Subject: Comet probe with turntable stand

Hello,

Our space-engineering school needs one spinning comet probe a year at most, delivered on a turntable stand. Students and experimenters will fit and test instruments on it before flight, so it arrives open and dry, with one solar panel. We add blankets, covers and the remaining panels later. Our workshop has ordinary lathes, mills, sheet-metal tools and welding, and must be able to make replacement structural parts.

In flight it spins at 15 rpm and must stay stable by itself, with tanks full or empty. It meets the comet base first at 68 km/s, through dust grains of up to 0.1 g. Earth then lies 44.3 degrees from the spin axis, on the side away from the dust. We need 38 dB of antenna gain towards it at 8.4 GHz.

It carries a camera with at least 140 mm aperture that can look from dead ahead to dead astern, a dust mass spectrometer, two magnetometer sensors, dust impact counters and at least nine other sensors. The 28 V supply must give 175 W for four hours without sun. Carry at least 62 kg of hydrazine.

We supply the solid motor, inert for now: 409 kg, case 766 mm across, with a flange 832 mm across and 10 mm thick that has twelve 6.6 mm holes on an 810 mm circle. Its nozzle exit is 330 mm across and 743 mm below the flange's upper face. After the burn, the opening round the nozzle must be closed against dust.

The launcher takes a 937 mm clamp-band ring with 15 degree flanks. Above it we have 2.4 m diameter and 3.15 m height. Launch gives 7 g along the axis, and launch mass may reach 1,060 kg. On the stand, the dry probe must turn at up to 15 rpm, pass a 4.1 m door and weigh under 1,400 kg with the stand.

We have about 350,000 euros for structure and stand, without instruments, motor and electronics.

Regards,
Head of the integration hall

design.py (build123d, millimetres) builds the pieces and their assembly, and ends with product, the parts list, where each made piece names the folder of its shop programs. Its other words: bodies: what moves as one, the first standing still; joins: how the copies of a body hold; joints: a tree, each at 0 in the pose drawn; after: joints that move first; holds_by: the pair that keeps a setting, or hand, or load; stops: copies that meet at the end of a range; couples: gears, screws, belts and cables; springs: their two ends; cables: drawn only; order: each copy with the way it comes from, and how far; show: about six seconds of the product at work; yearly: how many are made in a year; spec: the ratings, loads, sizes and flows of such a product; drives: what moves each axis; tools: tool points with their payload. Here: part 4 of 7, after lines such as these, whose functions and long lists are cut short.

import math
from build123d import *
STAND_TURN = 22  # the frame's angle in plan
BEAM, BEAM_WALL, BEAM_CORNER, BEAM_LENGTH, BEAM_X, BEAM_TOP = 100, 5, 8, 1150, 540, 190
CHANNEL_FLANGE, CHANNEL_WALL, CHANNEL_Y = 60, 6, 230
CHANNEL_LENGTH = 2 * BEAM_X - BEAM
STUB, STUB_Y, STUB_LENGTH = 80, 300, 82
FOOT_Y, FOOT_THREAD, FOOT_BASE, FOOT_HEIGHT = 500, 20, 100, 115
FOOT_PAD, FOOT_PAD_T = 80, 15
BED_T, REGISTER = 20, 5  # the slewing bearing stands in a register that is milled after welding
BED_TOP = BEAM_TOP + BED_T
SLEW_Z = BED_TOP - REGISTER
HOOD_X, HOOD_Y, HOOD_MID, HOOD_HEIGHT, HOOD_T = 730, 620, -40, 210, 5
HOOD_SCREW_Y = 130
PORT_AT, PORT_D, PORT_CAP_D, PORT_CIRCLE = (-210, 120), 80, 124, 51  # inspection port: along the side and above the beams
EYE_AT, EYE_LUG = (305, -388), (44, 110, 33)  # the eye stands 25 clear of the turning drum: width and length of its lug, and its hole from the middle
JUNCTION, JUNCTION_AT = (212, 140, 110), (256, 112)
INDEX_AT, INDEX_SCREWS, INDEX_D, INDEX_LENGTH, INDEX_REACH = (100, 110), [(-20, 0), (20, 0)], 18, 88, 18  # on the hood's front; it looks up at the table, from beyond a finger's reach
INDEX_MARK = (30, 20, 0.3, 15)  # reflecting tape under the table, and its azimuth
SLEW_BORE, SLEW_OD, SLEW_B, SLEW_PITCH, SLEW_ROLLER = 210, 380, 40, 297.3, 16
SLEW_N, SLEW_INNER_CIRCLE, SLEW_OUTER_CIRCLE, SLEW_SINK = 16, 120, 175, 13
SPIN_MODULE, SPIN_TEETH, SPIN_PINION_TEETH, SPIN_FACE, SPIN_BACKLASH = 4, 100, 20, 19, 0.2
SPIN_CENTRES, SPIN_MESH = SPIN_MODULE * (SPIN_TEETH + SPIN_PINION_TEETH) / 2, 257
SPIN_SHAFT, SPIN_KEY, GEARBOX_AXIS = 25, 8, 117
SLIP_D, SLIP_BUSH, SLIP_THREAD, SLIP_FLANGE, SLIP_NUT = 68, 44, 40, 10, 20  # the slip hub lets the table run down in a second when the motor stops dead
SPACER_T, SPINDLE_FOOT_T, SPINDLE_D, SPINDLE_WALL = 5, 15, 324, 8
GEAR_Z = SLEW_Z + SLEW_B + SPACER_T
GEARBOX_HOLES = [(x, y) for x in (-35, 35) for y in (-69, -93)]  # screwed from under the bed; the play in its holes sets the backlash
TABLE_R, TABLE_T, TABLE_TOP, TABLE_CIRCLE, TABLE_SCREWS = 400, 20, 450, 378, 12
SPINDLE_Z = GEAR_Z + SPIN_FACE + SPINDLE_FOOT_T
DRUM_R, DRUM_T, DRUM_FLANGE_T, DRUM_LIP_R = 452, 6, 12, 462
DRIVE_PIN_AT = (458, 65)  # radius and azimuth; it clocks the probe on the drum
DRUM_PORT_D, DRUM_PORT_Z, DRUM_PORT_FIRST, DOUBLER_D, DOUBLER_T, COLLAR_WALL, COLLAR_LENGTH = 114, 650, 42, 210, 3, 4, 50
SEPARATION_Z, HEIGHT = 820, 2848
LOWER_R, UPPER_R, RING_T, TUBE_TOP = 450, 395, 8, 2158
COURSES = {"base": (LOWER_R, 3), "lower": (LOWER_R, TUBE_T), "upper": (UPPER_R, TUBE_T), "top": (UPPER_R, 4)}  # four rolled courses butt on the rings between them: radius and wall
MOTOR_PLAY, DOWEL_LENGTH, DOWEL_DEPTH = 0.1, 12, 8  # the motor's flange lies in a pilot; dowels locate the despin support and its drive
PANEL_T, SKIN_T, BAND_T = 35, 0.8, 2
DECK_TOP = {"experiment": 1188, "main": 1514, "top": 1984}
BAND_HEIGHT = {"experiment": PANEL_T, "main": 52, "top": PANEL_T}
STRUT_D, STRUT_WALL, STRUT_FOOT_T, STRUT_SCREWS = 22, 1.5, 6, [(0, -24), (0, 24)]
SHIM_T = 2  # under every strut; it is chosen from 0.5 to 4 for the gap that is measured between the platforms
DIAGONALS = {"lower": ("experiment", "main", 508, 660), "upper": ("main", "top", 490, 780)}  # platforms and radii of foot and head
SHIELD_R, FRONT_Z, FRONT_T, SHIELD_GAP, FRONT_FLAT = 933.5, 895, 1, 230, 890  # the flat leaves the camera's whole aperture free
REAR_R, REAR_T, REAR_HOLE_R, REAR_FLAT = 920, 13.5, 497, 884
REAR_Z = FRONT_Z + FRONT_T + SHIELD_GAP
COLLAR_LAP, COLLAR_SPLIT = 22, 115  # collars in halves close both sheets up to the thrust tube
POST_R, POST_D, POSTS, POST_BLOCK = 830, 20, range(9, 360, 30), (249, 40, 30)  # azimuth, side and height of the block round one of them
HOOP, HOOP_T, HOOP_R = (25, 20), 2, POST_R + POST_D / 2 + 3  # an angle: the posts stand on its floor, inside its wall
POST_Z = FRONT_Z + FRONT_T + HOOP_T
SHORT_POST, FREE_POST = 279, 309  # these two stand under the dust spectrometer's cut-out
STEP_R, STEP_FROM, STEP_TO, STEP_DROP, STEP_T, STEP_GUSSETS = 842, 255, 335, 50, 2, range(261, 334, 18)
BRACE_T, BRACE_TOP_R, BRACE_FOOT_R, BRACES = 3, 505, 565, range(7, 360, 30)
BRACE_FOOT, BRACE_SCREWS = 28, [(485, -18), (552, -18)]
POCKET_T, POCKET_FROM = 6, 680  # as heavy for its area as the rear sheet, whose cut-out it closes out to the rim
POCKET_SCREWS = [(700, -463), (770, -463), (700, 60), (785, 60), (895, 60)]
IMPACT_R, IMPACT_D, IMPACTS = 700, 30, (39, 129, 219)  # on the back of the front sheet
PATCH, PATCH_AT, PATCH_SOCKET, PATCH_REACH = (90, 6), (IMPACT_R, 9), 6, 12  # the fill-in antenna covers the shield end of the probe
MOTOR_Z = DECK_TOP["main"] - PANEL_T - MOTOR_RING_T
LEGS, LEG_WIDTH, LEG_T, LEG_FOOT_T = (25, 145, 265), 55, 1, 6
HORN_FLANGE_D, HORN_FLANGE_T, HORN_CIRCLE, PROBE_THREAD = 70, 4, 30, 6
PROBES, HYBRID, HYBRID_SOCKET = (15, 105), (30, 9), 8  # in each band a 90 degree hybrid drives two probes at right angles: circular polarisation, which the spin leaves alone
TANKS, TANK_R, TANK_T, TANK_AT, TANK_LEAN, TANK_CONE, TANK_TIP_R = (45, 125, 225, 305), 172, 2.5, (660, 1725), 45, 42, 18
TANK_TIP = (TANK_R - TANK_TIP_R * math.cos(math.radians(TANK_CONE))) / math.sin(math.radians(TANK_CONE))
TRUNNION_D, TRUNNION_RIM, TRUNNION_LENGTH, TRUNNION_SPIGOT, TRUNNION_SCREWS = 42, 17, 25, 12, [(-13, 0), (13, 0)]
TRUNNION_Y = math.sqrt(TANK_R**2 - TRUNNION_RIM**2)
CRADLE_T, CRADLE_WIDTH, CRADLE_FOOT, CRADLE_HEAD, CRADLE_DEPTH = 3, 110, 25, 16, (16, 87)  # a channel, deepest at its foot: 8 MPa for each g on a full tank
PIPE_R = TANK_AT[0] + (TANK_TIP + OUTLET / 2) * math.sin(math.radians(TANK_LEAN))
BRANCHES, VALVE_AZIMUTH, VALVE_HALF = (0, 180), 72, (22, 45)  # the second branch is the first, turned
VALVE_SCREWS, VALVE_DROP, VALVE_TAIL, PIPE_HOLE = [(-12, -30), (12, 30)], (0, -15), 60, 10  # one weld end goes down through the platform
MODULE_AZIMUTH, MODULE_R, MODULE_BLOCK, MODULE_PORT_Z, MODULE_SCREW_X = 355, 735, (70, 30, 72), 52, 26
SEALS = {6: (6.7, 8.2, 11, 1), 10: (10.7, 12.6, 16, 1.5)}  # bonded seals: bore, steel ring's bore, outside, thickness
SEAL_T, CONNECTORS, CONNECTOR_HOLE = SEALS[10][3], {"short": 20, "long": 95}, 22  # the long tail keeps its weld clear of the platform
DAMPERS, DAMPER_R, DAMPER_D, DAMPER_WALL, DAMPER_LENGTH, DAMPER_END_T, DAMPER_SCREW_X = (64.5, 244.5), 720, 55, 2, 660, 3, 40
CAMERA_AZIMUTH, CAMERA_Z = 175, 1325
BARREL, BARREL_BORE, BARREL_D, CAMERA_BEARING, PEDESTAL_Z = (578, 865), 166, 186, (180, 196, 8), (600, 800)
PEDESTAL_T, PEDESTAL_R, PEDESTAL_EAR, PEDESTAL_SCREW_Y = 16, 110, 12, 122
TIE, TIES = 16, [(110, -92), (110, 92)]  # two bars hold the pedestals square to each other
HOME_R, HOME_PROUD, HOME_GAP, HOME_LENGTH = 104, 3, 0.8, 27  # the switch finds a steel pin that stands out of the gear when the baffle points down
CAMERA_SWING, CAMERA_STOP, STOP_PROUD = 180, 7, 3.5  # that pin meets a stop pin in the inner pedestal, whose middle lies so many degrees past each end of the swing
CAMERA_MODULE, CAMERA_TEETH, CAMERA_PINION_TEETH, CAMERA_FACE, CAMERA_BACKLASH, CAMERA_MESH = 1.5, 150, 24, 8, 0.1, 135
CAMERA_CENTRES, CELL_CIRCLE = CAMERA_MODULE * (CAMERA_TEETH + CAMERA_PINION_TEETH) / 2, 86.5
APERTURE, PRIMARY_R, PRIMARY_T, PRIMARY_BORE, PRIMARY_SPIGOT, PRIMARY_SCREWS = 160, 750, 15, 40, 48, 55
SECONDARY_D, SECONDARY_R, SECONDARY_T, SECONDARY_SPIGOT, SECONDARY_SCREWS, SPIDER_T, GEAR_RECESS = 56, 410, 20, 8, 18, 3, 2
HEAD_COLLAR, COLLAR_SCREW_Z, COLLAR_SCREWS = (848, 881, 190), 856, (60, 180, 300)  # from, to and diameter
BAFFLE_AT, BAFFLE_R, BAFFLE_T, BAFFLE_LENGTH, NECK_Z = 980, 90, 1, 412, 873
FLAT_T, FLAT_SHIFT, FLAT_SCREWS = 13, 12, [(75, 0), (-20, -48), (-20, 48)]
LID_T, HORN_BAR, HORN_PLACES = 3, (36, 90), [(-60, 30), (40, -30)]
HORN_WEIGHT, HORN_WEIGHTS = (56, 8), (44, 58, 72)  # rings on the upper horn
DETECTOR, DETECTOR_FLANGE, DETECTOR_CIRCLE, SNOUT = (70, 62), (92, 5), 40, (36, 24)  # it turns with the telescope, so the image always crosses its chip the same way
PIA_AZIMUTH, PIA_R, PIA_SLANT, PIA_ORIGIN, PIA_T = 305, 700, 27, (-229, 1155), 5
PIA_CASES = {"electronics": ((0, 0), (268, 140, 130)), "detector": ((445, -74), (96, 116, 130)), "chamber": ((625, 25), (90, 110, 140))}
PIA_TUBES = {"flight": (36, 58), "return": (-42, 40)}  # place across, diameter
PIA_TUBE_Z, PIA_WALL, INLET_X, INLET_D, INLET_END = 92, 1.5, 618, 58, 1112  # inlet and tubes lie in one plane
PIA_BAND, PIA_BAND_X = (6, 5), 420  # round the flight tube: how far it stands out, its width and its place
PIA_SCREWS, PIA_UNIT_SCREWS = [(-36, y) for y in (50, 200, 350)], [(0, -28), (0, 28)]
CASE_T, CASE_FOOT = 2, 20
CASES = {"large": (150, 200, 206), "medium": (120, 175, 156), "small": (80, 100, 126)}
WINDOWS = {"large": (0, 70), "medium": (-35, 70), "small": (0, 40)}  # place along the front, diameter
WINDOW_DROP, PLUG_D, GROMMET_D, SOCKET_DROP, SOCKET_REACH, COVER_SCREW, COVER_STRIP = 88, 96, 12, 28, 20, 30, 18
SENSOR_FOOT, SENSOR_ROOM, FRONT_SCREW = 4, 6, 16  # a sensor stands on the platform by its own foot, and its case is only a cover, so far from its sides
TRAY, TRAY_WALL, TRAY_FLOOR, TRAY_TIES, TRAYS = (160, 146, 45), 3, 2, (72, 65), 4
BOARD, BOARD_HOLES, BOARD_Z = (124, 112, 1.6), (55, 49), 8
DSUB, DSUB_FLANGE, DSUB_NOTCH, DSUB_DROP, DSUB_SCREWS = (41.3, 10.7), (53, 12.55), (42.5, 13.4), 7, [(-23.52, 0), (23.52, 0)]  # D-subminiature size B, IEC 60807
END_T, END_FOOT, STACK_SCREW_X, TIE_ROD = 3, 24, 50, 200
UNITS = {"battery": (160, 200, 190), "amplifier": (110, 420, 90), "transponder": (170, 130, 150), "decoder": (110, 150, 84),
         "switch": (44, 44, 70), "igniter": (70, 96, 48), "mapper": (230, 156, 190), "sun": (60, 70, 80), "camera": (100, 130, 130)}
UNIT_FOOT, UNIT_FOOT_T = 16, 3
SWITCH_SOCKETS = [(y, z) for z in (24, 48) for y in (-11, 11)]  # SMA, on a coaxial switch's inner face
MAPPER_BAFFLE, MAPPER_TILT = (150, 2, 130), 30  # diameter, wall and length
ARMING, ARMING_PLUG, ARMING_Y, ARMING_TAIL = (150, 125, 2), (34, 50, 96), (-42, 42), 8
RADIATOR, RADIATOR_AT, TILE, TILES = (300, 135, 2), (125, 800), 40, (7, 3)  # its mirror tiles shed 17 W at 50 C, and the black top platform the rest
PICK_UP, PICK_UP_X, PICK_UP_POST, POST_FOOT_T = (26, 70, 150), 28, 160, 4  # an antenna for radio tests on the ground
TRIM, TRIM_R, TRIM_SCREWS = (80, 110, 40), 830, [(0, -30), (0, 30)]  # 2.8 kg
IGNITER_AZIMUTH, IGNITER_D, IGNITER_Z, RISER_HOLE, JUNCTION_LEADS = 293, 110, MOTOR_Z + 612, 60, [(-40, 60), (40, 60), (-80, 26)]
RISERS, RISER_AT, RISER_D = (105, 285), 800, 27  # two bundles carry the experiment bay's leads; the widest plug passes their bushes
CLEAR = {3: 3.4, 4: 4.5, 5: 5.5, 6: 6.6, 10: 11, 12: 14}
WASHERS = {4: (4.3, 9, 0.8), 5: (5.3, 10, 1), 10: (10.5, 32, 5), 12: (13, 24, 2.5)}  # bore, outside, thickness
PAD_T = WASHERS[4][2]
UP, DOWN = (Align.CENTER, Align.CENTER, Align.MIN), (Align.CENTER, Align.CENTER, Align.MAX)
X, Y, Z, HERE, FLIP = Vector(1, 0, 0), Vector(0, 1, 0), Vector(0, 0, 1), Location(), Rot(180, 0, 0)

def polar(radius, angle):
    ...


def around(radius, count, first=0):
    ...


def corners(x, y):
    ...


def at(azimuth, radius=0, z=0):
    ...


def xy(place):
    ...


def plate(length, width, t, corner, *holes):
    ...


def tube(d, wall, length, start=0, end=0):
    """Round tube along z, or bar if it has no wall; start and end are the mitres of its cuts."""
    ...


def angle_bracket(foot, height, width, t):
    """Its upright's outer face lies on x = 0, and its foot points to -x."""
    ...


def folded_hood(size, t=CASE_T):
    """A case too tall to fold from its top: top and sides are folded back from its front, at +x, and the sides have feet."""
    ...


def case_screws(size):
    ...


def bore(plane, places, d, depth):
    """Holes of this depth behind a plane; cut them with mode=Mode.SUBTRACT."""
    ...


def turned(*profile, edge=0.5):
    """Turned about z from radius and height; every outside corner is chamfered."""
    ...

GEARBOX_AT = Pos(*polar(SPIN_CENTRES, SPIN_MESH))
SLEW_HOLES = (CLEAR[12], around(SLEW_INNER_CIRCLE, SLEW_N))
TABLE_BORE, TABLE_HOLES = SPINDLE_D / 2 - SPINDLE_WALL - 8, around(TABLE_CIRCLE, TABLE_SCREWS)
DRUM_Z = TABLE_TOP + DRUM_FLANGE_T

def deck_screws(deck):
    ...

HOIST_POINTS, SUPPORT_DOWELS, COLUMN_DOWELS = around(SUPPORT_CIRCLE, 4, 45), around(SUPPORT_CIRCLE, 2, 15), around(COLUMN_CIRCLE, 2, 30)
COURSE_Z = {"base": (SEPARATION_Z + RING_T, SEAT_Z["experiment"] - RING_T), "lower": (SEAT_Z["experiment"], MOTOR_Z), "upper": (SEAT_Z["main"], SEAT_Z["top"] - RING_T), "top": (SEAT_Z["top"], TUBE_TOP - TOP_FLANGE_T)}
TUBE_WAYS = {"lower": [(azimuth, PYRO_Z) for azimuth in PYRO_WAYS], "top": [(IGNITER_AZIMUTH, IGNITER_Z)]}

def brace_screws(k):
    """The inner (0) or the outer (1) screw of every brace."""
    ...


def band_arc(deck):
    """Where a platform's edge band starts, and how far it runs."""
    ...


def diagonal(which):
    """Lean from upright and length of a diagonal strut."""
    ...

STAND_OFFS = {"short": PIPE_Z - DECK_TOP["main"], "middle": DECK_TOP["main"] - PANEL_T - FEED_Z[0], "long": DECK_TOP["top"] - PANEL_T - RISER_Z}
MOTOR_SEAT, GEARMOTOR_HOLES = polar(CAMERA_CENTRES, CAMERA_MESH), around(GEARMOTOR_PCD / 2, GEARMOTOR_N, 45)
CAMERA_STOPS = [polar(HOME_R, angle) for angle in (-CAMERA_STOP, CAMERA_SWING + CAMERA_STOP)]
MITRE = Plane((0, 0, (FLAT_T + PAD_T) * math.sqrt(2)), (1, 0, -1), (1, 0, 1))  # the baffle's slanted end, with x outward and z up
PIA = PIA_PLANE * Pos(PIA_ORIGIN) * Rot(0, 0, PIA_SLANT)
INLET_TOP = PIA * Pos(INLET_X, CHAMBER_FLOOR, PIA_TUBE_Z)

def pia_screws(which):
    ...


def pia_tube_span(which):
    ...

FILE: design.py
# ---- Instruments, electronics and bought units

def head_screws(size):
    return [(0, y * (CASES[size][1] / 2 - 25)) for y in (-1, 1)]


def front_screws(size):
    """Along the front and up it; those of a large case hold its cover too."""
    _, width, height = CASES[size]
    return [(0, COVER_SCREW), (0, height - COVER_SCREW)] if size == "large" else [(y, height / 2 + z) for y, z in corners(width / 2 - FRONT_SCREW, height / 2 - FRONT_SCREW)]


def make_case(size):
    depth, width, height = CASES[size]
    front = Plane.YZ.offset(depth / 2)
    with BuildPart() as case:
        add(folded_hood(CASES[size]))
        add(bore(front, [(WINDOWS[size][0], height - WINDOW_DROP)], WINDOWS[size][1], CASE_T) + bore(Plane.XY.offset(height), head_screws(size), CLEAR[4], CASE_T), mode=Mode.SUBTRACT)
        add(bore(front, front_screws(size), CLEAR[4], CASE_T), mode=Mode.SUBTRACT)
    return case.part


def make_sensor_head(size):
    """The case stands on its foot, under the same four screws, and is screwed to its top and its front; its back closes the case."""
    (depth, width, height), (along, window) = CASES[size], WINDOWS[size]
    front, middle = Plane.YZ.offset(depth / 2 - CASE_T), (along, height - WINDOW_DROP)
    with BuildPart() as head:
        with Locations((-CASE_T / 2, 0, 0)):
            Box(depth - CASE_T, width - 2 * SENSOR_ROOM, height - CASE_T, align=UP)
        chamfer(head.edges().filter_by(Axis.Z) + head.edges().group_by(Axis.Z)[-1], CASE_T + 1)
        with Locations((0, 0, -SENSOR_FOOT)):
            add(plate(depth, width + 2 * CASE_FOOT, SENSOR_FOOT, 4, (CLEAR[5], case_screws(CASES[size]))))
        add(bore(front, [middle], window + 6, 8), mode=Mode.SUBTRACT)
        add(bore(front.offset(-2), [middle], window - 8, 6))  # entrance grid
        with Locations((-depth / 2, 0, height - SOCKET_DROP)):
            Box(2 * SOCKET_REACH, *DSUB)  # its plug
        add(bore(Plane.XY.offset(height - CASE_T), head_screws(size), 4, 12) + bore(front, front_screws(size), 4, 12), mode=Mode.SUBTRACT)
    return head.part


def make_grommet(wall):
    """A cable's bush; its slit skirt snaps behind a wall of that thickness."""
    r, grip = GROMMET_D / 2 - 0.1, wall + 0.1
    with BuildPart() as bush:
        add(turned((4.3, 1.5), (r + 2, 1.5), (r + 2, 0), (r, 0), (r, -grip), (r + 0.5, -grip), (r - 0.4, -grip - 3), (r - 0.9, -grip - 3), (r - 0.9, 0), (4.3, 0), edge=0))
        with PolarLocations(0, 2, 0, 180):
            Box(GROMMET_D + 2, 1.5, grip + 3, align=DOWN, mode=Mode.SUBTRACT)
    return bush.part


def make_harness_bush():
    r = RISER_HOLE / 2 - 0.1
    return turned((r - 2, 2), (r + 3, 2), (r + 3, 0), (r, 0), (r, -PANEL_T - 1), (r - 2, -PANEL_T - 1))


def make_window_plug(knob=False):
    """A protective cap; its slit skirt snaps behind the case's wall."""
    r, behind = WINDOWS["medium"][1] / 2 - 0.1, -CASE_T - 0.1
    with BuildPart() as plug:
        add(turned((r - 1.2, -6), (r - 0.6, -6), (r + 0.6, behind - 0.6), (r + 0.6, behind), (r, behind), (r, 0), (PLUG_D / 2, 0), (PLUG_D / 2, 12), (PLUG_D / 2 - 2, 14), (0, 14), (0, 12), (r - 1.2, 12), edge=0))
        with PolarLocations(r, 8):
            Box(6, 2, 7, align=DOWN, mode=Mode.SUBTRACT)
        if knob:
            add(turned((0, 14), (7, 14), (7, 26), (15, 30), (15, 38), (0, 38), edge=1))
    return plug.part


def make_cover_plate():
    _, width, height = CASES["large"]
    return plate(width, height - 6, CASE_T, 6, (CLEAR[4], [(0, COVER_SCREW - height / 2), (0, height / 2 - COVER_SCREW)]))


def make_cover_strip():
    return plate(CASES["large"][1], COVER_STRIP, CASE_T, 6)


def make_module_tray():
    length, width, height = TRAY
    with BuildPart() as tray:
        Box(length, width, height, align=UP)
        chamfer(tray.edges().group_by(Axis.Z)[0], 1)
        with BuildSketch(Plane.XY.offset(TRAY_FLOOR)):
            Rectangle(length - 2 * TRAY_WALL, width - 2 * TRAY_WALL)
            with Locations(*corners(TRAY_TIES[0] + 5, TRAY_TIES[1] + 5)):
                RectangleRounded(22, 22, 4, mode=Mode.SUBTRACT)
            fillet([v for v in vertices() if abs(v.X) > length / 2 - TRAY_WALL - 0.1 or abs(v.Y) > width / 2 - TRAY_WALL - 0.1], 6.5)
        extrude(amount=height, mode=Mode.SUBTRACT)
        with Locations(*corners(*BOARD_HOLES)):
            Cylinder(3.5, BOARD_Z, align=UP)
        with Locations((0, width / 2, height)):
            Box(DSUB_NOTCH[0], 3 * TRAY_WALL, DSUB_NOTCH[1], align=DOWN, mode=Mode.SUBTRACT)
        add(bore(Plane.XZ.offset(TRAY_WALL - width / 2), [(x, height - DSUB_DROP) for x, _ in DSUB_SCREWS], 3.2, TRAY_WALL), mode=Mode.SUBTRACT)
        add(bore(Plane.XY.offset(height), corners(*TRAY_TIES), CLEAR[5], height) + bore(Plane.XY.offset(BOARD_Z), corners(*BOARD_HOLES), 3, BOARD_Z), mode=Mode.SUBTRACT)
    return tray.part


def make_board():
    return plate(*BOARD, 3, (3.2, corners(*BOARD_HOLES)))


def make_connector_pair():
    """The socket's flange lies outside the tray's wall, and two screws from inside hold it by its jack posts; the plug and its backshell point to +y."""
    (length, width), flange = DSUB_FLANGE, Plane.XZ
    with BuildPart() as pair:
        with BuildSketch(flange):
            RectangleRounded(*DSUB, 2)
        extrude(amount=TRAY_WALL + 2)
        with BuildSketch(flange):
            RectangleRounded(length, width, 1)
        extrude(amount=-1)
        with BuildSketch(flange):
            Trapezoid(DSUB[0] - 2, DSUB[1] - 2, 80)
            with Locations(*DSUB_SCREWS):
                RegularPolygon(2.5, 6, major_radius=False, rotation=30)
        extrude(amount=-8)
        with BuildSketch():
            Polygon((-length / 2, 8), (length / 2, 8), (length / 2, 16), (8, 32), (-8, 32), (-length / 2, 16), align=None)
        extrude(amount=width / 2, both=True)
        add(bore(flange, DSUB_SCREWS, 3, 7), mode=Mode.SUBTRACT)
    return pair.part


def make_end_plate():
    with BuildPart() as end:
        add(angle_bracket(END_FOOT + END_T, TRAY[1] + 6, TRAY[0], END_T))
        add(bore(Plane.YZ, [(x, TRAY[1] / 2 + 6 + y) for x, y in corners(*TRAY_TIES)], CLEAR[5], END_T), mode=Mode.SUBTRACT)
        add(bore(Plane.XY.offset(END_T), [(-END_FOOT + 6, y) for y in (-STACK_SCREW_X, STACK_SCREW_X)], CLEAR[5], END_T), mode=Mode.SUBTRACT)
    return end.part


def make_module_lid():
    return plate(TRAY[0], TRAY[1], END_T, 1, (CLEAR[5], corners(*TRAY_TIES)))


def unit_screws(kind):
    depth, width, _ = UNITS[kind]
    y = (width + UNIT_FOOT) / 2
    return [(0, -y), (0, y)] if depth < 100 else corners(depth / 2 - 14, y)


def make_unit(kind):
    """A bought unit on two flanges, with its plug on top."""
    depth, width, height = UNITS[kind]
    with BuildPart() as unit:
        Box(depth, width, height, align=UP)
        chamfer(unit.edges().group_by(Axis.Z)[-1], 12 if kind == "amplifier" else 2)
        if kind in ("battery", "transponder", "amplifier"):
            with Locations((-depth / 2, 0, 8), (depth / 2, 0, 8)):
                with GridLocations(0, 28, 1, width // 28 - 1):
                    Box(4, 3, height - 24, align=UP, mode=Mode.SUBTRACT)  # joints between cells or modules
        if kind == "mapper":
            add(bore(Plane.YZ.offset(depth / 2), [(0, height / 2)], MAPPER_BAFFLE[0] - 30, 80), mode=Mode.SUBTRACT)
        if kind == "switch":
            with Locations(*[Pos(-depth / 2, y, z) * Rot(0, -90, 0) for y, z in SWITCH_SOCKETS]):
                Cylinder(PROBE_THREAD / 2, HYBRID_SOCKET, align=UP)
        if kind == "decoder":
            with Locations((depth / 2, 0, height / 2)):
                with GridLocations(0, 28, 1, 4):
                    Box(20, DSUB[1], DSUB[0])  # its row of test plugs
        if kind == "sun":
            with Locations(*[Pos(depth / 2, y, height / 2) * Rot(lean, 0, 0) for y, lean in ((-18, 0), (10, 28))]):
                Box(10, 2, height - 24, mode=Mode.SUBTRACT)  # the upright slit gives one pulse a turn, and the slanted one the sun's height
        add(plate(depth, width + 2 * UNIT_FOOT, UNIT_FOOT_T, 4, (CLEAR[5], unit_screws(kind))))
        with Locations((0, 0, height)):
            Cylinder(8, 16, align=UP)
    return unit.part


def make_mapper_baffle():
    return tube(*MAPPER_BAFFLE, start=-MAPPER_TILT)


def make_arming_bracket():
    width, height, t = ARMING
    with BuildPart() as bracket:
        add(angle_bracket(34, height, width, t))
        add(bore(Plane.YZ, [(y, z) for y in ARMING_Y for z in (40, 100)], CLEAR[4], t) + bore(Plane.YZ, [(y, 70) for y in ARMING_Y], GROMMET_D, t), mode=Mode.SUBTRACT)
        add(bore(Plane.XY.offset(t), [(-22, -60), (-22, 60)], CLEAR[5], t), mode=Mode.SUBTRACT)
    return bracket.part


def make_arming_plug():
    depth, width, height = ARMING_PLUG
    with BuildPart() as plug:
        Box(height, width, depth, align=UP)
        fillet(plug.edges().filter_by(Axis.Z), 10)
        chamfer(plug.edges().group_by(Axis.Z)[-1], 5)
        add(bore(Plane.XY.offset(12), [(-30, 0), (30, 0)], 4, 12), mode=Mode.SUBTRACT)
        Cylinder(GROMMET_D / 2 - 0.4, ARMING_TAIL, align=DOWN)  # its cable's boot stands through the bracket
    return plug.part


def make_radiator():
    width, height, t = RADIATOR
    with BuildPart() as radiator:
        add(angle_bracket(40, height, width, t))
        add(bore(Plane.XY.offset(t), [(-26, -120), (-26, 120)], CLEAR[5], t), mode=Mode.SUBTRACT)
    return radiator.part


def make_radiator_tiles():
    with BuildPart() as tiles:
        Box(TILES[0] * TILE, TILES[1] * TILE, 0.2, align=UP)  # the tape that they come on
        with Locations((0, 0, 0.2)):
            with GridLocations(TILE, TILE, *TILES):
                Box(TILE - 1, TILE - 1, 0.2, align=UP)
    return tiles.part


def make_trim_mass():
    with BuildPart() as mass:
        Box(*TRIM, align=UP)
        add(bore(Plane.XY.offset(TRIM[2]), TRIM_SCREWS, CLEAR[5], TRIM[2]), mode=Mode.SUBTRACT)
    return mass.part


def make_antenna_foot():
    """It lies on a small case, under the two screws of its sensor."""
    with BuildPart() as foot:
        with Locations((15, 0)):
            add(plate(50, 70, POST_FOOT_T, 5))
        add(bore(Plane.XY.offset(POST_FOOT_T), head_screws("small"), CLEAR[4], POST_FOOT_T) + bore(Plane.XY.offset(POST_FOOT_T), [(PICK_UP_X, 0)], 5, POST_FOOT_T), mode=Mode.SUBTRACT)
    return foot.part


def make_antenna_post():
    return tube(STRUT_D, STRUT_WALL, PICK_UP_POST)


def make_test_antenna():
    with BuildPart() as antenna:
        Box(*PICK_UP, align=UP)
        fillet(antenna.edges().filter_by(Axis.X), 6)
        Cylinder(STRUT_D / 2 + 0.05, 30, align=UP, mode=Mode.SUBTRACT)
    return antenna.part


# ---- Where every copy stands, what it is joined to, and the order in which it goes in

PLACES, BODIES, JOINS = {}, {"stand": []}, []
INSERTS = {deck: [] for deck in DECK_TOP}
WAYS = {"experiment": [], "main": [(DAMPER_D + 3, [polar(DAMPER_R, a) for a in DAMPERS]), (RISER_HOLE, [polar(RISER_AT, a) for a in RISERS]),
                                   (PIPE_HOLE, [xy(at(VALVE_AZIMUTH + a, PIPE_R) * Pos(VALVE_DROP)) for a in BRANCHES])],
        "top": [(CONNECTOR_HOLE, [polar(MODULE_R, MODULE_AZIMUTH + a) for a in BRANCHES])]}


def heading(place, way):
    return [round(v, 5) for v in (place * Pos(way)).position - place.position]

class Bench:
    """The steps in which a group of copies goes together."""

    def __init__(self, body="probe"):
        self.body, self.steps = body, []

    def place(self, piece, place, body=None):
        PLACES.setdefault(piece, []).append(place)
        BODIES.setdefault(body or self.body, []).append(name := f"{piece}-{len(PLACES[piece])}")
        return name

    def step(self, names, way, travel):
        self.steps.append({"put": names, "from": list(way), "travel": travel} if self.steps else {"put": names})
        return names

    def fit(self, piece, *places, way=Z, travel=60, body=None, **joins):
        """Copies that come in along way, in their own coordinates. Each of joins is a kind of join and the copies that it goes to."""
        names = [self.place(piece, p, body) for p in places]
        for direction in dict.fromkeys(tuple(heading(p, way)) for p in places):
            self.step([n for n, p in zip(names, places) if tuple(heading(p, way)) == direction], direction, travel)
        JOINS.extend([name, other, kind] for kind, others in joins.items() for name in names for other in others)
        return names

    def unit(self, way, travel, *parts):
        """The parts of one bought unit: piece, place and body of each."""
        return self.step([self.place(*part) for part in parts], heading(parts[0][1], way), travel)

    def screw(self, d, length, face, points, body=None):
        return self.fit(f"Screw M{d}x{length}", *[face * Pos(p) for p in points], travel=length + 2, body=body)

    def washer_screw(self, d, length, face, points, body=None):
        self.fit(f"Washer M{d}", *[face * Pos(p) for p in points], travel=12, body=body)
        return self.screw(d, length, face * Pos(0, 0, WASHERS[d][2]), points, body)

    def clinch(self, d, face, points, sheet):
        return self.fit(f"Clinch nut M{d}", *[face * Pos(p) for p in points], travel=5, press=sheet)

    def grommet(self, wall, face, points, sheet):
        return self.fit(f"Grommet {wall}", *[face * Pos(p) for p in points], travel=12, snap=sheet)

    def seal(self, d, face):
        """A bonded seal on a port; gives the face that it offers in turn."""
        self.unit(Z, 10, (f"Seal ring M{d}", face), (f"Seal lip M{d}", face))
        return face * Pos(0, 0, SEALS[d][3])

    def mount(self, deck, face, points, grip):
        """Screws through a foot of that thickness into a platform's inserts."""
        INSERTS[deck] += [xy(face * Pos(p)) for p in points]
        return self.screw(5, next(n for n in (12, 16, 20, 25, 50, 60, 90) if n >= grip + 8), face * Pos(0, 0, grip), points)

    def stand_off(self, deck, piece, place, **joins):
        INSERTS[deck].append(xy(place))
        return self.fit(piece, place, travel=12, **joins)

    def reroute(self, *moves):
        """The last step comes in by these straight moves, given from its place outward."""
        self.steps[-1] = {"put": self.steps[-1]["put"], "path": [list(move) for move in moves]}

    def take(self, name, group, way=Z, travel=300, path=None):
        self.steps.append({"group": name, "steps": group.steps})
        self.steps.append({"put": [f"@{name}"]} | ({"path": path} if path else {"from": list(way), "travel": travel}))


def on(deck, azimuth, radius, hanging=False):
    return at(azimuth, radius, DECK_TOP[deck] - PANEL_T) * FLIP if hanging else at(azimuth, radius, DECK_TOP[deck])


def join(kind, *chain):
    JOINS.extend([a, b, kind] for a, b in zip(chain, chain[1:]))


STAND = Rot(0, 0, STAND_TURN)
GEARBOX = STAND * GEARBOX_AT * Pos(0, 0, BED_TOP)
HOOD = STAND * Pos(0, HOOD_MID, BEAM_TOP)
JUNCTION_FACE = HOOD * Pos(JUNCTION_AT[0], -HOOD_Y / 2, JUNCTION_AT[1]) * Rot(90, 0, 0)
INDEX_FACE = HOOD * Pos(INDEX_AT[0], -HOOD_Y / 2, INDEX_AT[1]) * Rot(90, 0, 0)


def lay_stand():
    b, low, middle = Bench("stand"), BEAM_TOP - BEAM, BEAM_TOP - BEAM / 2
    halves = [STAND, STAND * Rot(0, 0, 180)]
    cross = [b.fit("Cross beam", h * Pos(-CHANNEL_LENGTH / 2, CHANNEL_Y, middle) * Rot(0, 90, 0), way=-X)[0] for h in halves[:1]]
    sides = [b.fit("Side beam", h * Pos(BEAM_X, BEAM_LENGTH / 2, middle) * Rot(90, 0, 0), way=X, weld=cross)[0] for h in halves]
    cross += b.fit("Cross beam", halves[1] * Pos(-CHANNEL_LENGTH / 2, CHANNEL_Y, middle) * Rot(0, 90, 0), way=-X, travel=BEAM + 10, weld=sides)
    feet = []
    for h, side, channel in zip(halves, sides, cross):
        for s in (-1, 1):
            b.fit("Beam cap", h * Pos(BEAM_X, -s * BEAM_LENGTH / 2, middle) * Rot(s * 90, 0, 0), weld=[side])
            stub = b.fit("Stub leg", h * Pos(BEAM_X, s * STUB_Y, low) * FLIP, weld=[side])
            b.fit("Beam cap", h * Pos(BEAM_X, s * STUB_Y, low - STUB_LENGTH) * FLIP, weld=stub)
        for beam, place in ((side, Pos(BEAM_X, -FOOT_Y)), (side, Pos(BEAM_X, FOOT_Y)), (channel, Pos(0, CHANNEL_Y + CHANNEL_FLANGE / 2))):
            b.fit("Foot pad", h * place * Pos(0, 0, low) * FLIP, weld=[beam])
            feet.append(h * place)
    b.fit("Bed", STAND * Pos(0, 0, BEAM_TOP), weld=cross)
    b.fit("Foot nut", *[f * Pos(0, 0, low - FOOT_PAD_T) * FLIP for f in feet])
    b.fit("Screw foot", *feet, way=-Z, travel=FOOT_HEIGHT)
    turning = STAND * Rot(0, 0, SPIN_MESH)
    b.unit(Z, 60, ("Slewing outer ring", STAND * Pos(0, 0, SLEW_Z)), ("Slewing inner ring", turning * Pos(0, 0, SLEW_Z), "probe"))
    b.screw(12, 40, STAND * Pos(0, 0, SLEW_Z + SLEW_B - SLEW_SINK), around(SLEW_OUTER_CIRCLE, SLEW_N))
    b.fit("Gear spacer", turning * Pos(0, 0, GEAR_Z - SPACER_T), body="probe")
    b.fit("Spin gear", turning * Pos(0, 0, GEAR_Z), body="probe")

    drive, pinion = Bench("stand"), GEARBOX * Pos(0, 0, GEAR_Z - BED_TOP) * Rot(0, 0, SPIN_MESH + 180 + 180 / SPIN_PINION_TEETH)
    drive.unit(Z, 0, ("Worm gearbox", GEARBOX), ("Turntable motor", GEARBOX * Pos(-55, -215, GEARBOX_AXIS) * Rot(0, -90, 0)), ("Gearbox shaft", pinion, "spin pinion"))
    for piece in ("Slip hub", "Spin pinion", "Slip hub nut"):  # the nut clamps the pinion between the friction discs
        drive.fit(piece, pinion, way=-Z, body="spin pinion")
    drive.washer_screw(10, 20, pinion * Pos(0, 0, -SLIP_NUT - 1) * FLIP, [(0, 0)], "spin pinion")
    hood, eye = Bench("stand"), STAND * Pos(*EYE_AT, BEAM_TOP + HOOD_HEIGHT)
    cover = hood.fit("Drive hood", HOOD)
    hood.fit("Eye lug", eye * Pos(0, EYE_LUG[2]), weld=cover)
    b.take("hood", hood, Z, HOOD_HEIGHT + 10)
    for s in (-1, 1):
        b.screw(6, 16, HOOD * Pos(s * HOOD_X / 2, 0, BED_T / 2) * Rot(0, s * 90, 0), [(0, -HOOD_SCREW_Y), (0, HOOD_SCREW_Y)])
    b.take("turntable drive", drive, heading(STAND, -Y), 200)
    b.screw(10, 35, GEARBOX * Pos(0, 0, -BED_T) * FLIP, [(x, -y) for x, y in GEARBOX_HOLES])
    port = STAND * Pos(-HOOD_X / 2, PORT_AT[0], BEAM_TOP + PORT_AT[1]) * Rot(0, -90, 0)
    b.fit("Port cap", port)
    b.screw(5, 16, port * Pos(0, 0, 10), around(PORT_CIRCLE, 4, 45))
    b.fit("Terminal strip", JUNCTION_FACE)
    b.screw(5, 10, JUNCTION_FACE * Pos(0, 0, 4), [(-60, 0), (60, 0)])
    b.grommet(CASE_T, JUNCTION_FACE * Plane.XZ.offset(JUNCTION[1] / 2).location, JUNCTION_LEADS, b.fit("Junction box", JUNCTION_FACE))
    b.screw(5, 8, JUNCTION_FACE * Pos(0, 0, CASE_T), case_screws(JUNCTION))
    b.fit("Eye bolt", eye * Pos(0, 0, HOOD_T) * Rot(0, 0, 40))
    b.fit("Nut M10", eye * FLIP)
    b.reroute([0, 0, -14], heading(STAND, -120 * Y))
    b.fit("Index switch", INDEX_FACE)
    b.screw(5, 10, INDEX_FACE * Pos(0, 0, 4), INDEX_SCREWS)

    drum = Bench()
    foot = drum.fit("Drum foot", Pos(0, 0, TABLE_TOP))
    shell = drum.fit("Drum", Rot(0, 0, DRUM_PORT_FIRST - 45) * Pos(0, 0, DRUM_Z), weld=foot)
    rim = drum.fit("Drum rim", Pos(0, 0, SEPARATION_Z - DRUM_FLANGE_T), weld=shell)
    ports = [at(DRUM_PORT_FIRST + 90 * k, 0, DRUM_PORT_Z) for k in range(4)]
    drum.fit("Port doubler", *ports, way=X, weld=shell)
    drum.fit("Port collar", *[p * Pos(DRUM_R + DOUBLER_T - COLLAR_LENGTH, 0, 0) * Rot(0, 90, 0) for p in ports], weld=shell)
    drum.fit("Drive pin", Pos(*polar(*DRIVE_PIN_AT), SEPARATION_Z - 10), press=rim)
    table = Bench()
    base = table.fit("Spindle foot", turning * Pos(0, 0, GEAR_Z + SPIN_FACE))
    spindle = table.fit("Spindle", Pos(0, 0, SPINDLE_Z), weld=base)
    disc = table.fit("Table", Pos(0, 0, TABLE_TOP - TABLE_T), weld=spindle)
    table.fit("Index mark", at(INDEX_MARK[3], math.hypot(*xy(INDEX_FACE * Pos(0, 0, INDEX_REACH))), TABLE_TOP - TABLE_T) * FLIP, glue=disc)
    table.take("adapter drum", drum)
    table.washer_screw(12, 30, Pos(0, 0, DRUM_Z), TABLE_HOLES)  # from inside the drum, so the table's underside is smooth
    b.take("turntable", table)
    b.washer_screw(12, 65, turning * Pos(0, 0, SPINDLE_Z), SLEW_HOLES[1], "probe")
    return b


def lay_spool(b, first, course, last):
    """A course between two rings. The rings' outer faces are milled once it is welded."""
    low, high = COURSE_Z[course]
    shell = b.fit(f"{course.capitalize()} tube", Pos(0, 0, low), weld=first)
    return shell, b.fit(last, Pos(0, 0, high), weld=shell)


def lay_thrust_tube():
    """Two spools and the lower tube between them; top flange and launcher ring are faced last, true to the motor's seat."""
    b, upper, walls = Bench(), Bench(), {}
    base, seat = lay_spool(b, b.fit("Launcher ring", Pos(0, 0, SEPARATION_Z)), "base", "Experiment ring")
    for azimuth in BRACES:
        brace = Bench()
        web = brace.fit("Brace", at(azimuth), weld=base)
        brace.clinch(4, at(azimuth, 0, FRONT_Z + FRONT_T + BRACE_T), BRACE_SCREWS, web)
        b.take(f"brace {azimuth}", brace, heading(at(azimuth), X), 60)
    walls["lower"] = b.fit("Lower tube", Pos(0, 0, COURSE_Z["lower"][0]), weld=seat)
    _, seat = lay_spool(upper, upper.fit("Motor ring", Pos(0, 0, MOTOR_Z), weld=walls["lower"]), "upper", "Top ring")
    b.take("upper spool", upper, Z, 60)
    walls["top"], flange = lay_spool(b, seat, "top", "Top flange")
    b.fit("Dowel", *[Pos(*p, TUBE_TOP - DOWEL_DEPTH) for p in SUPPORT_DOWELS], press=flange)
    for course, ways in TUBE_WAYS.items():
        for azimuth, z in ways:
            b.grommet(COURSES[course][1], at(azimuth, COURSES[course][0], z) * Rot(0, 90, 0), [(0, 0)], walls[course])
    return b


def lay_platform(deck):
    """Two skins bonded to a honeycomb core and its inserts, and the band round its edge."""
    b, name, low = Bench(), deck.capitalize(), DECK_TOP[deck] - PANEL_T
    under = b.fit(f"{name} skin", Pos(0, 0, low))
    core = b.fit(f"{name} core", Pos(0, 0, low + SKIN_T), glue=under)
    b.fit("Insert", *[Pos(*p, low + SKIN_T) for p in INSERTS[deck]], glue=core)
    b.fit("Through insert", *[Pos(*p, low + SKIN_T) for p in deck_screws(deck)], glue=core)
    b.fit(f"{name} skin", Pos(0, 0, DECK_TOP[deck] - SKIN_T), glue=core)
    b.fit(f"{name} band", at(band_arc(deck)[0], 0, DECK_TOP[deck] - BAND_HEIGHT[deck]), glue=core)
    if deck == "main":
        b.fit("Harness bush", *[on(deck, a, RISER_AT) for a in RISERS], glue=core)
    return b


def seat_platform(b, deck):
    """Screws through the platform clamp it to its ring."""
    b.washer_screw(5, 45, on(deck, 0, 0), deck_screws(deck))


def lay_shield(b):
    """What hangs under the experiment platform."""
    tall = [a for a in POSTS if a not in (SHORT_POST, FREE_POST)]
    INSERTS["experiment"] += [polar(POST_R, a) for a in tall]
    b.fit("Post stud", *[Pos(*polar(POST_R, a), REAR_Z + 38) for a in tall], way=-Z)
    posts = b.fit("Post", *[Pos(*polar(POST_R, a), POST_Z) for a in [*tall, FREE_POST]], way=-Z)
    b.fit("Post block", at(POST_BLOCK[0], POST_R, FRONT_Z + FRONT_T + HOOP[1] + 1), way=-Z, glue=[posts[tall.index(POST_BLOCK[0])]])
    b.screw(5, 25, Pos(0, 0, REAR_Z + REAR_T), [polar(POST_R, FREE_POST)])
    pocket, under = Bench(), at(PIA_AZIMUTH, 0, REAR_Z)
    sheet = pocket.fit("Shield pocket", under)
    pocket.fit("Short post", Pos(*polar(POST_R, SHORT_POST), POST_Z) * Rot(0, 0, PIA_AZIMUTH - 90), way=-Z, weld=sheet)
    b.take("shield pocket", pocket, -Z)
    b.screw(5, 16, under * Pos(0, 0, -POCKET_T) * FLIP, [(x, -y) for x, y in POCKET_SCREWS])
    front, low = Bench(), FRONT_Z - STEP_DROP + FRONT_T
    sheet = front.fit("Front sheet", Pos(0, 0, FRONT_Z))
    wall = front.fit("Step wall", at(STEP_FROM, 0, low), way=-Z, weld=sheet)
    step = front.fit("Step sheet", Pos(0, 0, low - FRONT_T), way=-Z, weld=wall)
    front.fit("Step gusset", *[at(a, STEP_R, low) * Pos(0, STEP_T / 2) * Rot(90, 0, 0) for a in STEP_GUSSETS], way=X, travel=100, weld=wall + step)
    front.fit("Shield hoop", Pos(0, 0, FRONT_Z + FRONT_T), glue=sheet)
    front.fit("Impact sensor", *[at(a, IMPACT_R, FRONT_Z + FRONT_T) for a in IMPACTS], glue=sheet)
    front.fit("Fill-in antenna", at(PATCH_AT[1], PATCH_AT[0], FRONT_Z) * FLIP, glue=sheet)
    b.take("front sheet", front, -Z)
    b.screw(5, 16, Pos(0, 0, FRONT_Z) * FLIP, [polar(POST_R, -a) for a in POSTS])
    b.screw(4, 8, Pos(0, 0, FRONT_Z) * FLIP, [(x, -y) for x, y in brace_screws(1)])
    for half in (at(COLLAR_SPLIT + a, 0, FRONT_Z - FRONT_T) for a in (0, 180)):
        b.fit("Front collar", half, glue=sheet)
        b.reroute([0, 0, -20], heading(half, 950 * Y))
    b.screw(4, 8, Pos(0, 0, FRONT_Z - FRONT_T) * FLIP, [(x, -y) for x, y in brace_screws(0)])


def lay_strut(b, deck, piece, seat, head, lean=0, travel=300):
    """A strut with its two feet, on its shim."""
    strut, foot = Bench(), seat * Pos(0, 0, SHIM_T)
    first = strut.fit("Strut foot", foot)
    bar = strut.fit(piece, foot * Pos(0, 0, STRUT_FOOT_T) * Rot(0, lean, 0), weld=first)
    strut.fit("Strut foot", head, way=-Z, weld=bar)
    b.fit("Strut shim", seat, travel=12)
    b.take(f"strut {bar[0]}", strut, Z, travel)
    b.mount(deck, seat, STRUT_SCREWS, SHIM_T + STRUT_FOOT_T)


def lay_diagonals(b, which, piece):
    """Six struts that stand on a platform; gives the places of their heads under the next."""
    below, above, inner, outer = DIAGONALS[which]
    heads = []
    for azimuth in range(LEGS[0], 360, 60):
        heads.append(on(above, azimuth, outer, True))
        lay_strut(b, below, piece, on(below, azimuth, inner), heads[-1], diagonal(which)[0], 450)
    return heads


def lay_module(b, place, board):
    """A tray with its board and its connector."""
    module = Bench()
    module.fit("Module tray", place)
    module.fit(board, place * Pos(0, 0, BOARD_Z))
    module.screw(3, 6, place * Pos(0, 0, BOARD_Z + BOARD[2]), corners(*BOARD_HOLES))
    socket = place * Pos(0, TRAY[1] / 2, TRAY[2] - DSUB_DROP)
    module.fit("Connector pair", socket, way=Y)
    module.screw(3, 8, socket * Rot(90, 0, 0) * Pos(0, 0, TRAY_WALL), DSUB_SCREWS)
    b.take(f"module {len(PLACES['Module tray'])}", module, heading(place, Z), 60)


def lay_stack(b, deck, place, *boards):
    """Its trays hold these kinds of board in turn."""
    stack, half = Bench(), TRAYS * TRAY[2] / 2
    first = place * Pos(0, half, TRAY[1] / 2 + 6) * Rot(90, 0, 0)
    stack.fit("End plate", place * Pos(0, half) * Rot(0, 0, -90))
    for k in range(TRAYS):
        lay_module(stack, first * Pos(0, 0, k * TRAY[2]), boards[k % len(boards)])
    stack.fit("End plate", place * Pos(0, -half) * Rot(0, 0, 90), way=-X)
    stack.fit("Tie rod", *[first * Pos(*p, half + TIE_ROD / 2) for p in corners(*TRAY_TIES)], travel=TIE_ROD)
    for face in (first * Pos(0, 0, 2 * half + END_T), first * Pos(0, 0, -END_T) * FLIP):
        stack.fit("Nut M5", *[face * Pos(p) for p in corners(*TRAY_TIES)], travel=20)
    b.take(f"box {len(PLACES['End plate']) // 2}", stack, heading(place, Z))
    b.mount(deck, place, corners(STACK_SCREW_X, half + END_FOOT - 6), END_T)


def lay_unit(b, deck, place, piece, kind):
    case = b.fit(piece, place)
    b.mount(deck, place, unit_screws(kind), UNIT_FOOT_T)
    if kind == "mapper":
        b.fit("Mapper baffle", place * Pos(UNITS[kind][0] / 2, 0, UNITS[kind][2] / 2) * Rot(0, 90 - MAPPER_TILT, 0), glue=case)


def lay_trim(b, deck, place):
    b.fit("Trim mass", place)
    b.mount(deck, place, TRIM_SCREWS, TRIM[2])


def lay_instrument(b, deck, place, piece, size, cover=None, antenna=False):
    """place is the middle of the sensor's front edge."""
    unit, (depth, _, height) = Bench(), CASES[size]
    seat = place * Pos(-depth / 2, 0)
    place = seat * Pos(0, 0, SENSOR_FOOT)
    unit.fit(f"{size.capitalize()} sensor", place)
    case, front = unit.fit(piece, place, travel=height), place * Pos(depth / 2, 0) * Location(Plane.YZ)
    if antenna:
        mast, foot = Bench(), place * Pos(0, 0, height)
        post = mast.fit("Antenna post", foot * Pos(PICK_UP_X, 0, POST_FOOT_T))
        mast.fit("Antenna foot", foot, way=-Z, weld=post)
        unit.take("antenna post", mast)
        unit.screw(4, 14, foot * Pos(0, 0, POST_FOOT_T), head_screws(size))
        unit.fit("Test antenna", foot * Pos(PICK_UP_X, 0, POST_FOOT_T + PICK_UP_POST - 30), glue=post)
    else:
        unit.screw(4, 10, place * Pos(0, 0, height), head_screws(size))
    if size == "large":
        lid = unit.fit(cover, front * Pos(0, height / 2))
        unit.screw(4, 12, front * Pos(0, 0, CASE_T), front_screws(size))
        unit.fit("Cover strip", *[front * Pos(0, COVER_STRIP / 2 + 3, CASE_T)] * (cover == "Red cover"), glue=lid)
    else:
        unit.screw(4, 10, front, front_screws(size))
        unit.fit(cover, *[front * Pos(WINDOWS[size][0], height - WINDOW_DROP)] * bool(cover), snap=case)
    b.take(f"instrument {case[0]}", unit, heading(place, Z))
    b.mount(deck, seat, case_screws(CASES[size]), SENSOR_FOOT + CASE_T)


CAMERA = at(CAMERA_AZIMUTH, 0, CAMERA_Z) * Rot(0, 90, 0)
CAMERA_MOTOR = CAMERA * Pos(*MOTOR_SEAT, PEDESTAL_Z[0] - CAMERA_BEARING[2]) * FLIP


def lay_mirror(b, piece, mount, t, places, length, way=Z, travel=60):
    """A mirror on three washers, screwed from behind a mount t thick; mount is the face that the washers lie on."""
    b.fit("Washer M4", *[mount * Pos(p) for p in places], way=way, travel=travel)
    b.fit(piece, mount * Pos(0, 0, PAD_T), way=way, travel=travel)
    b.screw(4, length, mount * Pos(0, 0, -t) * FLIP, places)


def lay_camera(b):
    head, baffle, turning = Bench("camera"), at(CAMERA_AZIMUTH, BAFFLE_AT, CAMERA_Z), CAMERA * Rot(0, 0, CAMERA_MESH)
    hood = head.fit("Camera baffle", baffle)
    neck = head.fit("Camera neck", CAMERA * Pos(0, 0, NECK_Z), way=-Z, weld=hood)
    head.fit("Head collar", turning, way=-Z, weld=neck)
    lid, slant = Bench("camera"), baffle * Location(MITRE)
    lid.fit("Mirror plate", slant, weld=hood)
    horns = lid.fit("Balance horn", *[slant * Pos(*p, LID_T) for p in HORN_PLACES])
    lid.fit("Sunk screw M4x12", *[slant * Pos(p) * FLIP for p in HORN_PLACES], travel=14)
    head.take("mirror plate", lid, heading(slant, Z), 60)
    for z in HORN_WEIGHTS:
        head.fit("Horn weight", slant * Pos(*HORN_PLACES[0], LID_T + z), glue=horns[:1])
    lay_mirror(head, "Flat mirror", slant * FLIP, LID_T, FLAT_SCREWS, 10, (X + Z).normalized(), BAFFLE_LENGTH + 2 * BAFFLE_R)

    c, width = Bench("camera"), CAMERA_BEARING[2]
    barrel = c.fit("Camera barrel", turning)
    for k, seat in enumerate((CAMERA * Pos(0, 0, PEDESTAL_Z[0]), CAMERA * Pos(0, 0, PEDESTAL_Z[1]) * FLIP)):
        outer, inner = c.unit(-Z, 80, ("Camera bearing outer ring", seat * Pos(0, 0, -width), "probe"), ("Camera bearing inner ring", seat * Pos(0, 0, -width)))
        pedestal = c.fit("Camera pedestal", seat, way=-Z, travel=80, body="probe", glue=[outer])
        join("glue", inner, *barrel)
        if not k:
            c.fit("Camera stop", *[seat * Pos(*p, -PEDESTAL_T - STOP_PROUD) for p in CAMERA_STOPS], way=-Z, body="probe", press=pedestal)
            c.fit("Pedestal tie", *[seat * Pos(p) for p in TIES], body="probe")
            c.fit("Home switch", CAMERA * Pos(HOME_R, 0, BARREL[0] + GEAR_RECESS + HOME_PROUD + HOME_GAP), travel=HOME_LENGTH, body="probe")
        c.screw(5, 25, seat * Pos(0, 0, -PEDESTAL_T) * FLIP, TIES, "probe")
    pinion = CAMERA_MOTOR * Rot(0, 0, -CAMERA_MESH - 180 - 180 / CAMERA_PINION_TEETH)
    *_, shaft = c.unit(-Z, 30, ("Camera gearbox", CAMERA_MOTOR, "probe"), ("Camera motor", CAMERA_MOTOR, "probe"), ("Camera motor shaft", pinion, "camera pinion"))
    c.screw(3, 12, CAMERA_MOTOR * Pos(0, 0, PEDESTAL_T - width), GEARMOTOR_HOLES, "probe")
    c.fit("Camera pinion", pinion * Pos(0, 0, 12), body="camera pinion", glue=[shaft])
    cell, back = Bench("camera"), turning * Pos(0, 0, BARREL[0] - CAMERA_FACE)
    wheel = cell.fit("Camera gear", back)
    cell.fit("Home pin", back * at(-CAMERA_MESH, HOME_R, CAMERA_FACE + GEAR_RECESS + HOME_PROUD - DOWEL_LENGTH), press=wheel)
    lay_mirror(cell, "Primary mirror", back * Pos(0, 0, CAMERA_FACE), CAMERA_FACE, around(PRIMARY_SCREWS, 3), 16)
    c.take("mirror cell", cell, heading(CAMERA, -Z), 60)
    c.screw(3, 14, back * FLIP, around(CELL_CIRCLE, 6))
    c.fit("Camera detector", back, way=-Z)
    c.screw(4, 12, back * Pos(0, 0, -DETECTOR_FLANGE[1]) * FLIP, around(DETECTOR_CIRCLE, 3, 60))
    spider, mouth = Bench("camera"), turning * Pos(0, 0, BARREL[1])
    spider.fit("Spider", mouth)
    lay_mirror(spider, "Secondary mirror", mouth * FLIP, SPIDER_T, around(SECONDARY_SCREWS, 3), 12)
    c.take("spider", spider, heading(CAMERA, Z), 60)
    c.screw(3, 10, mouth * Pos(0, 0, SPIDER_T), around(CELL_CIRCLE, 3))
    c.take("camera head", head, heading(CAMERA, Z), 60)
    for azimuth in COLLAR_SCREWS:
        c.screw(3, 10, turning * at(azimuth, HEAD_COLLAR[2] / 2, COLLAR_SCREW_Z) * Rot(0, 90, 0), [(0, 0)])
    b.take("camera", c, heading(CAMERA, Z), 450)
    for radius in (PEDESTAL_Z[0] - PEDESTAL_T / 2, PEDESTAL_Z[1] + PEDESTAL_T / 2):
        b.mount("experiment", on("experiment", CAMERA_AZIMUTH, radius), [(0, -PEDESTAL_SCREW_Y), (0, PEDESTAL_SCREW_Y)], PEDESTAL_EAR)


def lay_spectrometer(b):
    tubes, cases = Bench(), {}
    cases["electronics"] = tubes.fit("Spectrometer electronics case", PIA)
    length, width, height = PIA_CASES["electronics"][1]
    for face in (PIA * Pos(0, 0, height), PIA * Pos(0, width / 2, height / 2) * Rot(-90, 0, 0)):
        tubes.fit("Spectrometer rib", *[face * Pos(k * length / 6, 0) for k in range(-2, 3)], glue=cases["electronics"])
    for which, end in (("return", "detector"), ("flight", "chamber")):
        run = tubes.fit(f"{which.capitalize()} tube", PIA * Pos(pia_tube_span(which)[0], PIA_TUBES[which][0], PIA_TUBE_Z) * Rot(0, 90, 0), glue=cases["electronics"])
        if which == "flight":
            tubes.fit("Tube band", PIA * Pos(PIA_BAND_X, PIA_TUBES[which][0], PIA_TUBE_Z) * Rot(0, 90, 0), travel=200, glue=run)
        wall = tubes.fit(f"Spectrometer {end} wall", PIA * Pos(PIA_CASES[end][0]), way=X, travel=20, glue=run)
        cases[end] = tubes.fit(f"Spectrometer {end} case", PIA * Pos(PIA_CASES[end][0]), way=X, travel=20, weld=wall)
    unit = Bench()
    back = unit.fit("Spectrometer plate", at(PIA_AZIMUTH, PIA_R))
    for piece, (place, _) in zip(("Ion reflector", "Ion detector", "Impact target"), PIA_CASES.values()):
        unit.fit(piece, PIA * Pos(place))
        unit.screw(4, 12, PIA * Pos(*place, -PIA_T) * FLIP, PIA_UNIT_SCREWS)
    unit.take("flight tubes", tubes, heading(PIA, Z), 170)
    for which in PIA_CASES:
        unit.screw(5, 8, PIA * Pos(0, 0, CASE_T), pia_screws(which))
    unit.fit("Spectrometer inlet", Pos(*xy(INLET_TOP), INLET_END) * Rot(0, 0, PIA_AZIMUTH + 90), way=-Z, weld=cases["chamber"])
    b.take("dust spectrometer", unit, Z, 600)
    b.mount("experiment", on("experiment", PIA_AZIMUTH, PIA_R), PIA_SCREWS, PIA_T)


# Units on the platforms: platform, azimuth, radius, whether it hangs, and then what it is
INSTRUMENTS = [("experiment", 250, 875, False, "Plasma analyser case", "medium", "Purple plug"), ("experiment", 216, 868, False, "Ion spectrometer case", "medium"),
               ("experiment", 80, 860, False, "Large case", "large", "Red cover"), ("experiment", 29, 860, False, "Large case", "large", "White cover"),
               ("experiment", 268, 868, False, "Grey case", "small"), ("experiment", 196, 868, False, "Grey case", "small"), ("experiment", 116, 868, False, "White case", "small"),
               ("main", 347, 868, True, "Plasma analyser case", "medium", "Red plug"), ("main", 203, 865, True, "Brown case", "small"), ("top", 105, 838, False, "White case", "small", None, True)]
BOXES = [("main", 272, 720, False, "Switch board"), ("main", 92, 720, False, "Switch board"), ("main", 350, 680, False, "Impact board", *["Data board"] * 3), ("main", 170, 680, False, "Drive board", "Firing board"),
         ("top", 255, 650, True, "Data board"), ("top", 75, 650, True, "Data board")]
BOUGHT = [("experiment", 152, 750, False, "Star mapper", "mapper"), ("experiment", 104, 770, False, "Camera electronics", "camera"), ("main", 11, 838, True, "Sun sensor", "sun"),
          ("main", 15, 750, False, "Battery", "battery"), ("main", 195, 730, False, "Battery", "battery"), ("main", 130, 780, True, "Battery", "battery"), ("top", 337, 715, True, "Battery", "battery"),
          ("top", 282, 605, True, "Transponder", "transponder"), ("top", 96, 660, True, "Transponder", "transponder"), ("top", 277, 760, True, "Command decoder", "decoder"),
          ("top", 194, 755, True, "Bus regulator", "decoder"), ("top", 215, 690, False, "Tube amplifier", "amplifier"), ("top", 64, 580, False, "Tube amplifier", "amplifier"),
          ("top", IGNITER_AZIMUTH, 770, False, "Safe and arm device", "igniter"), ("top", 42, 795, False, "X-band switch", "switch"), *[("top", a, 795, False, "Coaxial switch", "switch") for a in (56, 70, 255)]]
# Trim masses in two planes bring the probe's centre of mass and its principal axis onto the spin axis. With the batteries, they lie at the rim and near the height of the centre of mass,
# so that the probe spins stably: it has 1.05 times as much inertia about this axis as across it, and 1.1 times with full tanks
TRIMS = [*[("main", a, TRIM_R, True) for a in (48, 82, 269, 278, 295, 304, 359)], ("main", 302, 745, True), *[("experiment", a, TRIM_R, False) for a in (0, 65)]]
DESPIN_BOX, ARMING_AT = on("top", 312, 690) * Rot(0, 0, -90), on("main", 257, 842, True)


def lay_equipment(deck):
    b = Bench()
    b.steps.append(None)  # the platform itself comes first
    for lay, rows in ((lay_instrument, INSTRUMENTS), (lay_stack, BOXES), (lay_unit, BOUGHT), (lay_trim, TRIMS)):
        for row in rows:
            if row[0] == deck:
                lay(b, deck, on(*row[:4]), *row[4:])
    return b


def over(start, end, which):
    """The place of a stand-off that hangs over the middle of a level run of pipe."""
    return Location(Plane((start + end) / 2 + Z * STAND_OFFS[which], end - start, -Z))


def under(start, end):
    """The place of a short stand-off under the middle of a level run of pipe."""
    return Location(Plane((start + end) / 2 - Z * STAND_OFFS["short"], end - start, Z))


def warm(b, block, place, turn=0):
    """A heater on the block's upright face, which looks along x of this place."""
    b.fit("Block heater", place * Rot(0, 0, turn) * Location(Plane.YZ), travel=6, glue=block)


def cradles(azimuth):
    return [on("main", azimuth, TANK_AT[0]) * Rot(0, 0, turn) * Pos(0, -TRUNNION_Y - TRUNNION_LENGTH - CRADLE_T) for turn in (0, 180)]


def lay_tank(azimuth, side):
    """Its outlet points to that side along the rim, and to both sides at the ends of the cross-feed."""
    b, centre = Bench(), at(azimuth, *TANK_AT)
    leaning = centre * Rot(0, -TANK_LEAN, 0)
    cone = b.fit("Tank cone", leaning)
    dome = b.fit("Tank dome", leaning * FLIP, way=-Z, weld=cone)
    b.fit("Trunnion", *[centre * Rot(s * 90, 0, 0) * Pos(0, 0, TRUNNION_Y) for s in (-1, 1)], weld=cone + dome)
    b.fit("Gas valve", leaning * Pos(0, 0, TANK_R), weld=dome)
    outlet = b.fit("Tank tee" if azimuth in TANKS[1:3] else "Tank outlet", leaning * Pos(0, 0, -TANK_TIP) * Rot(0, 0, 90 + 90 * side), way=-Z, weld=cone)
    b.fit("Dome wrap", leaning * FLIP, way=-Z, travel=TANK_R, glue=dome)
    b.fit("Tank heater", leaning, way=-X, glue=cone)
    b.fit("Cone wrap", leaning, way=-Z, travel=TANK_TIP, glue=cone)
    return b, outlet
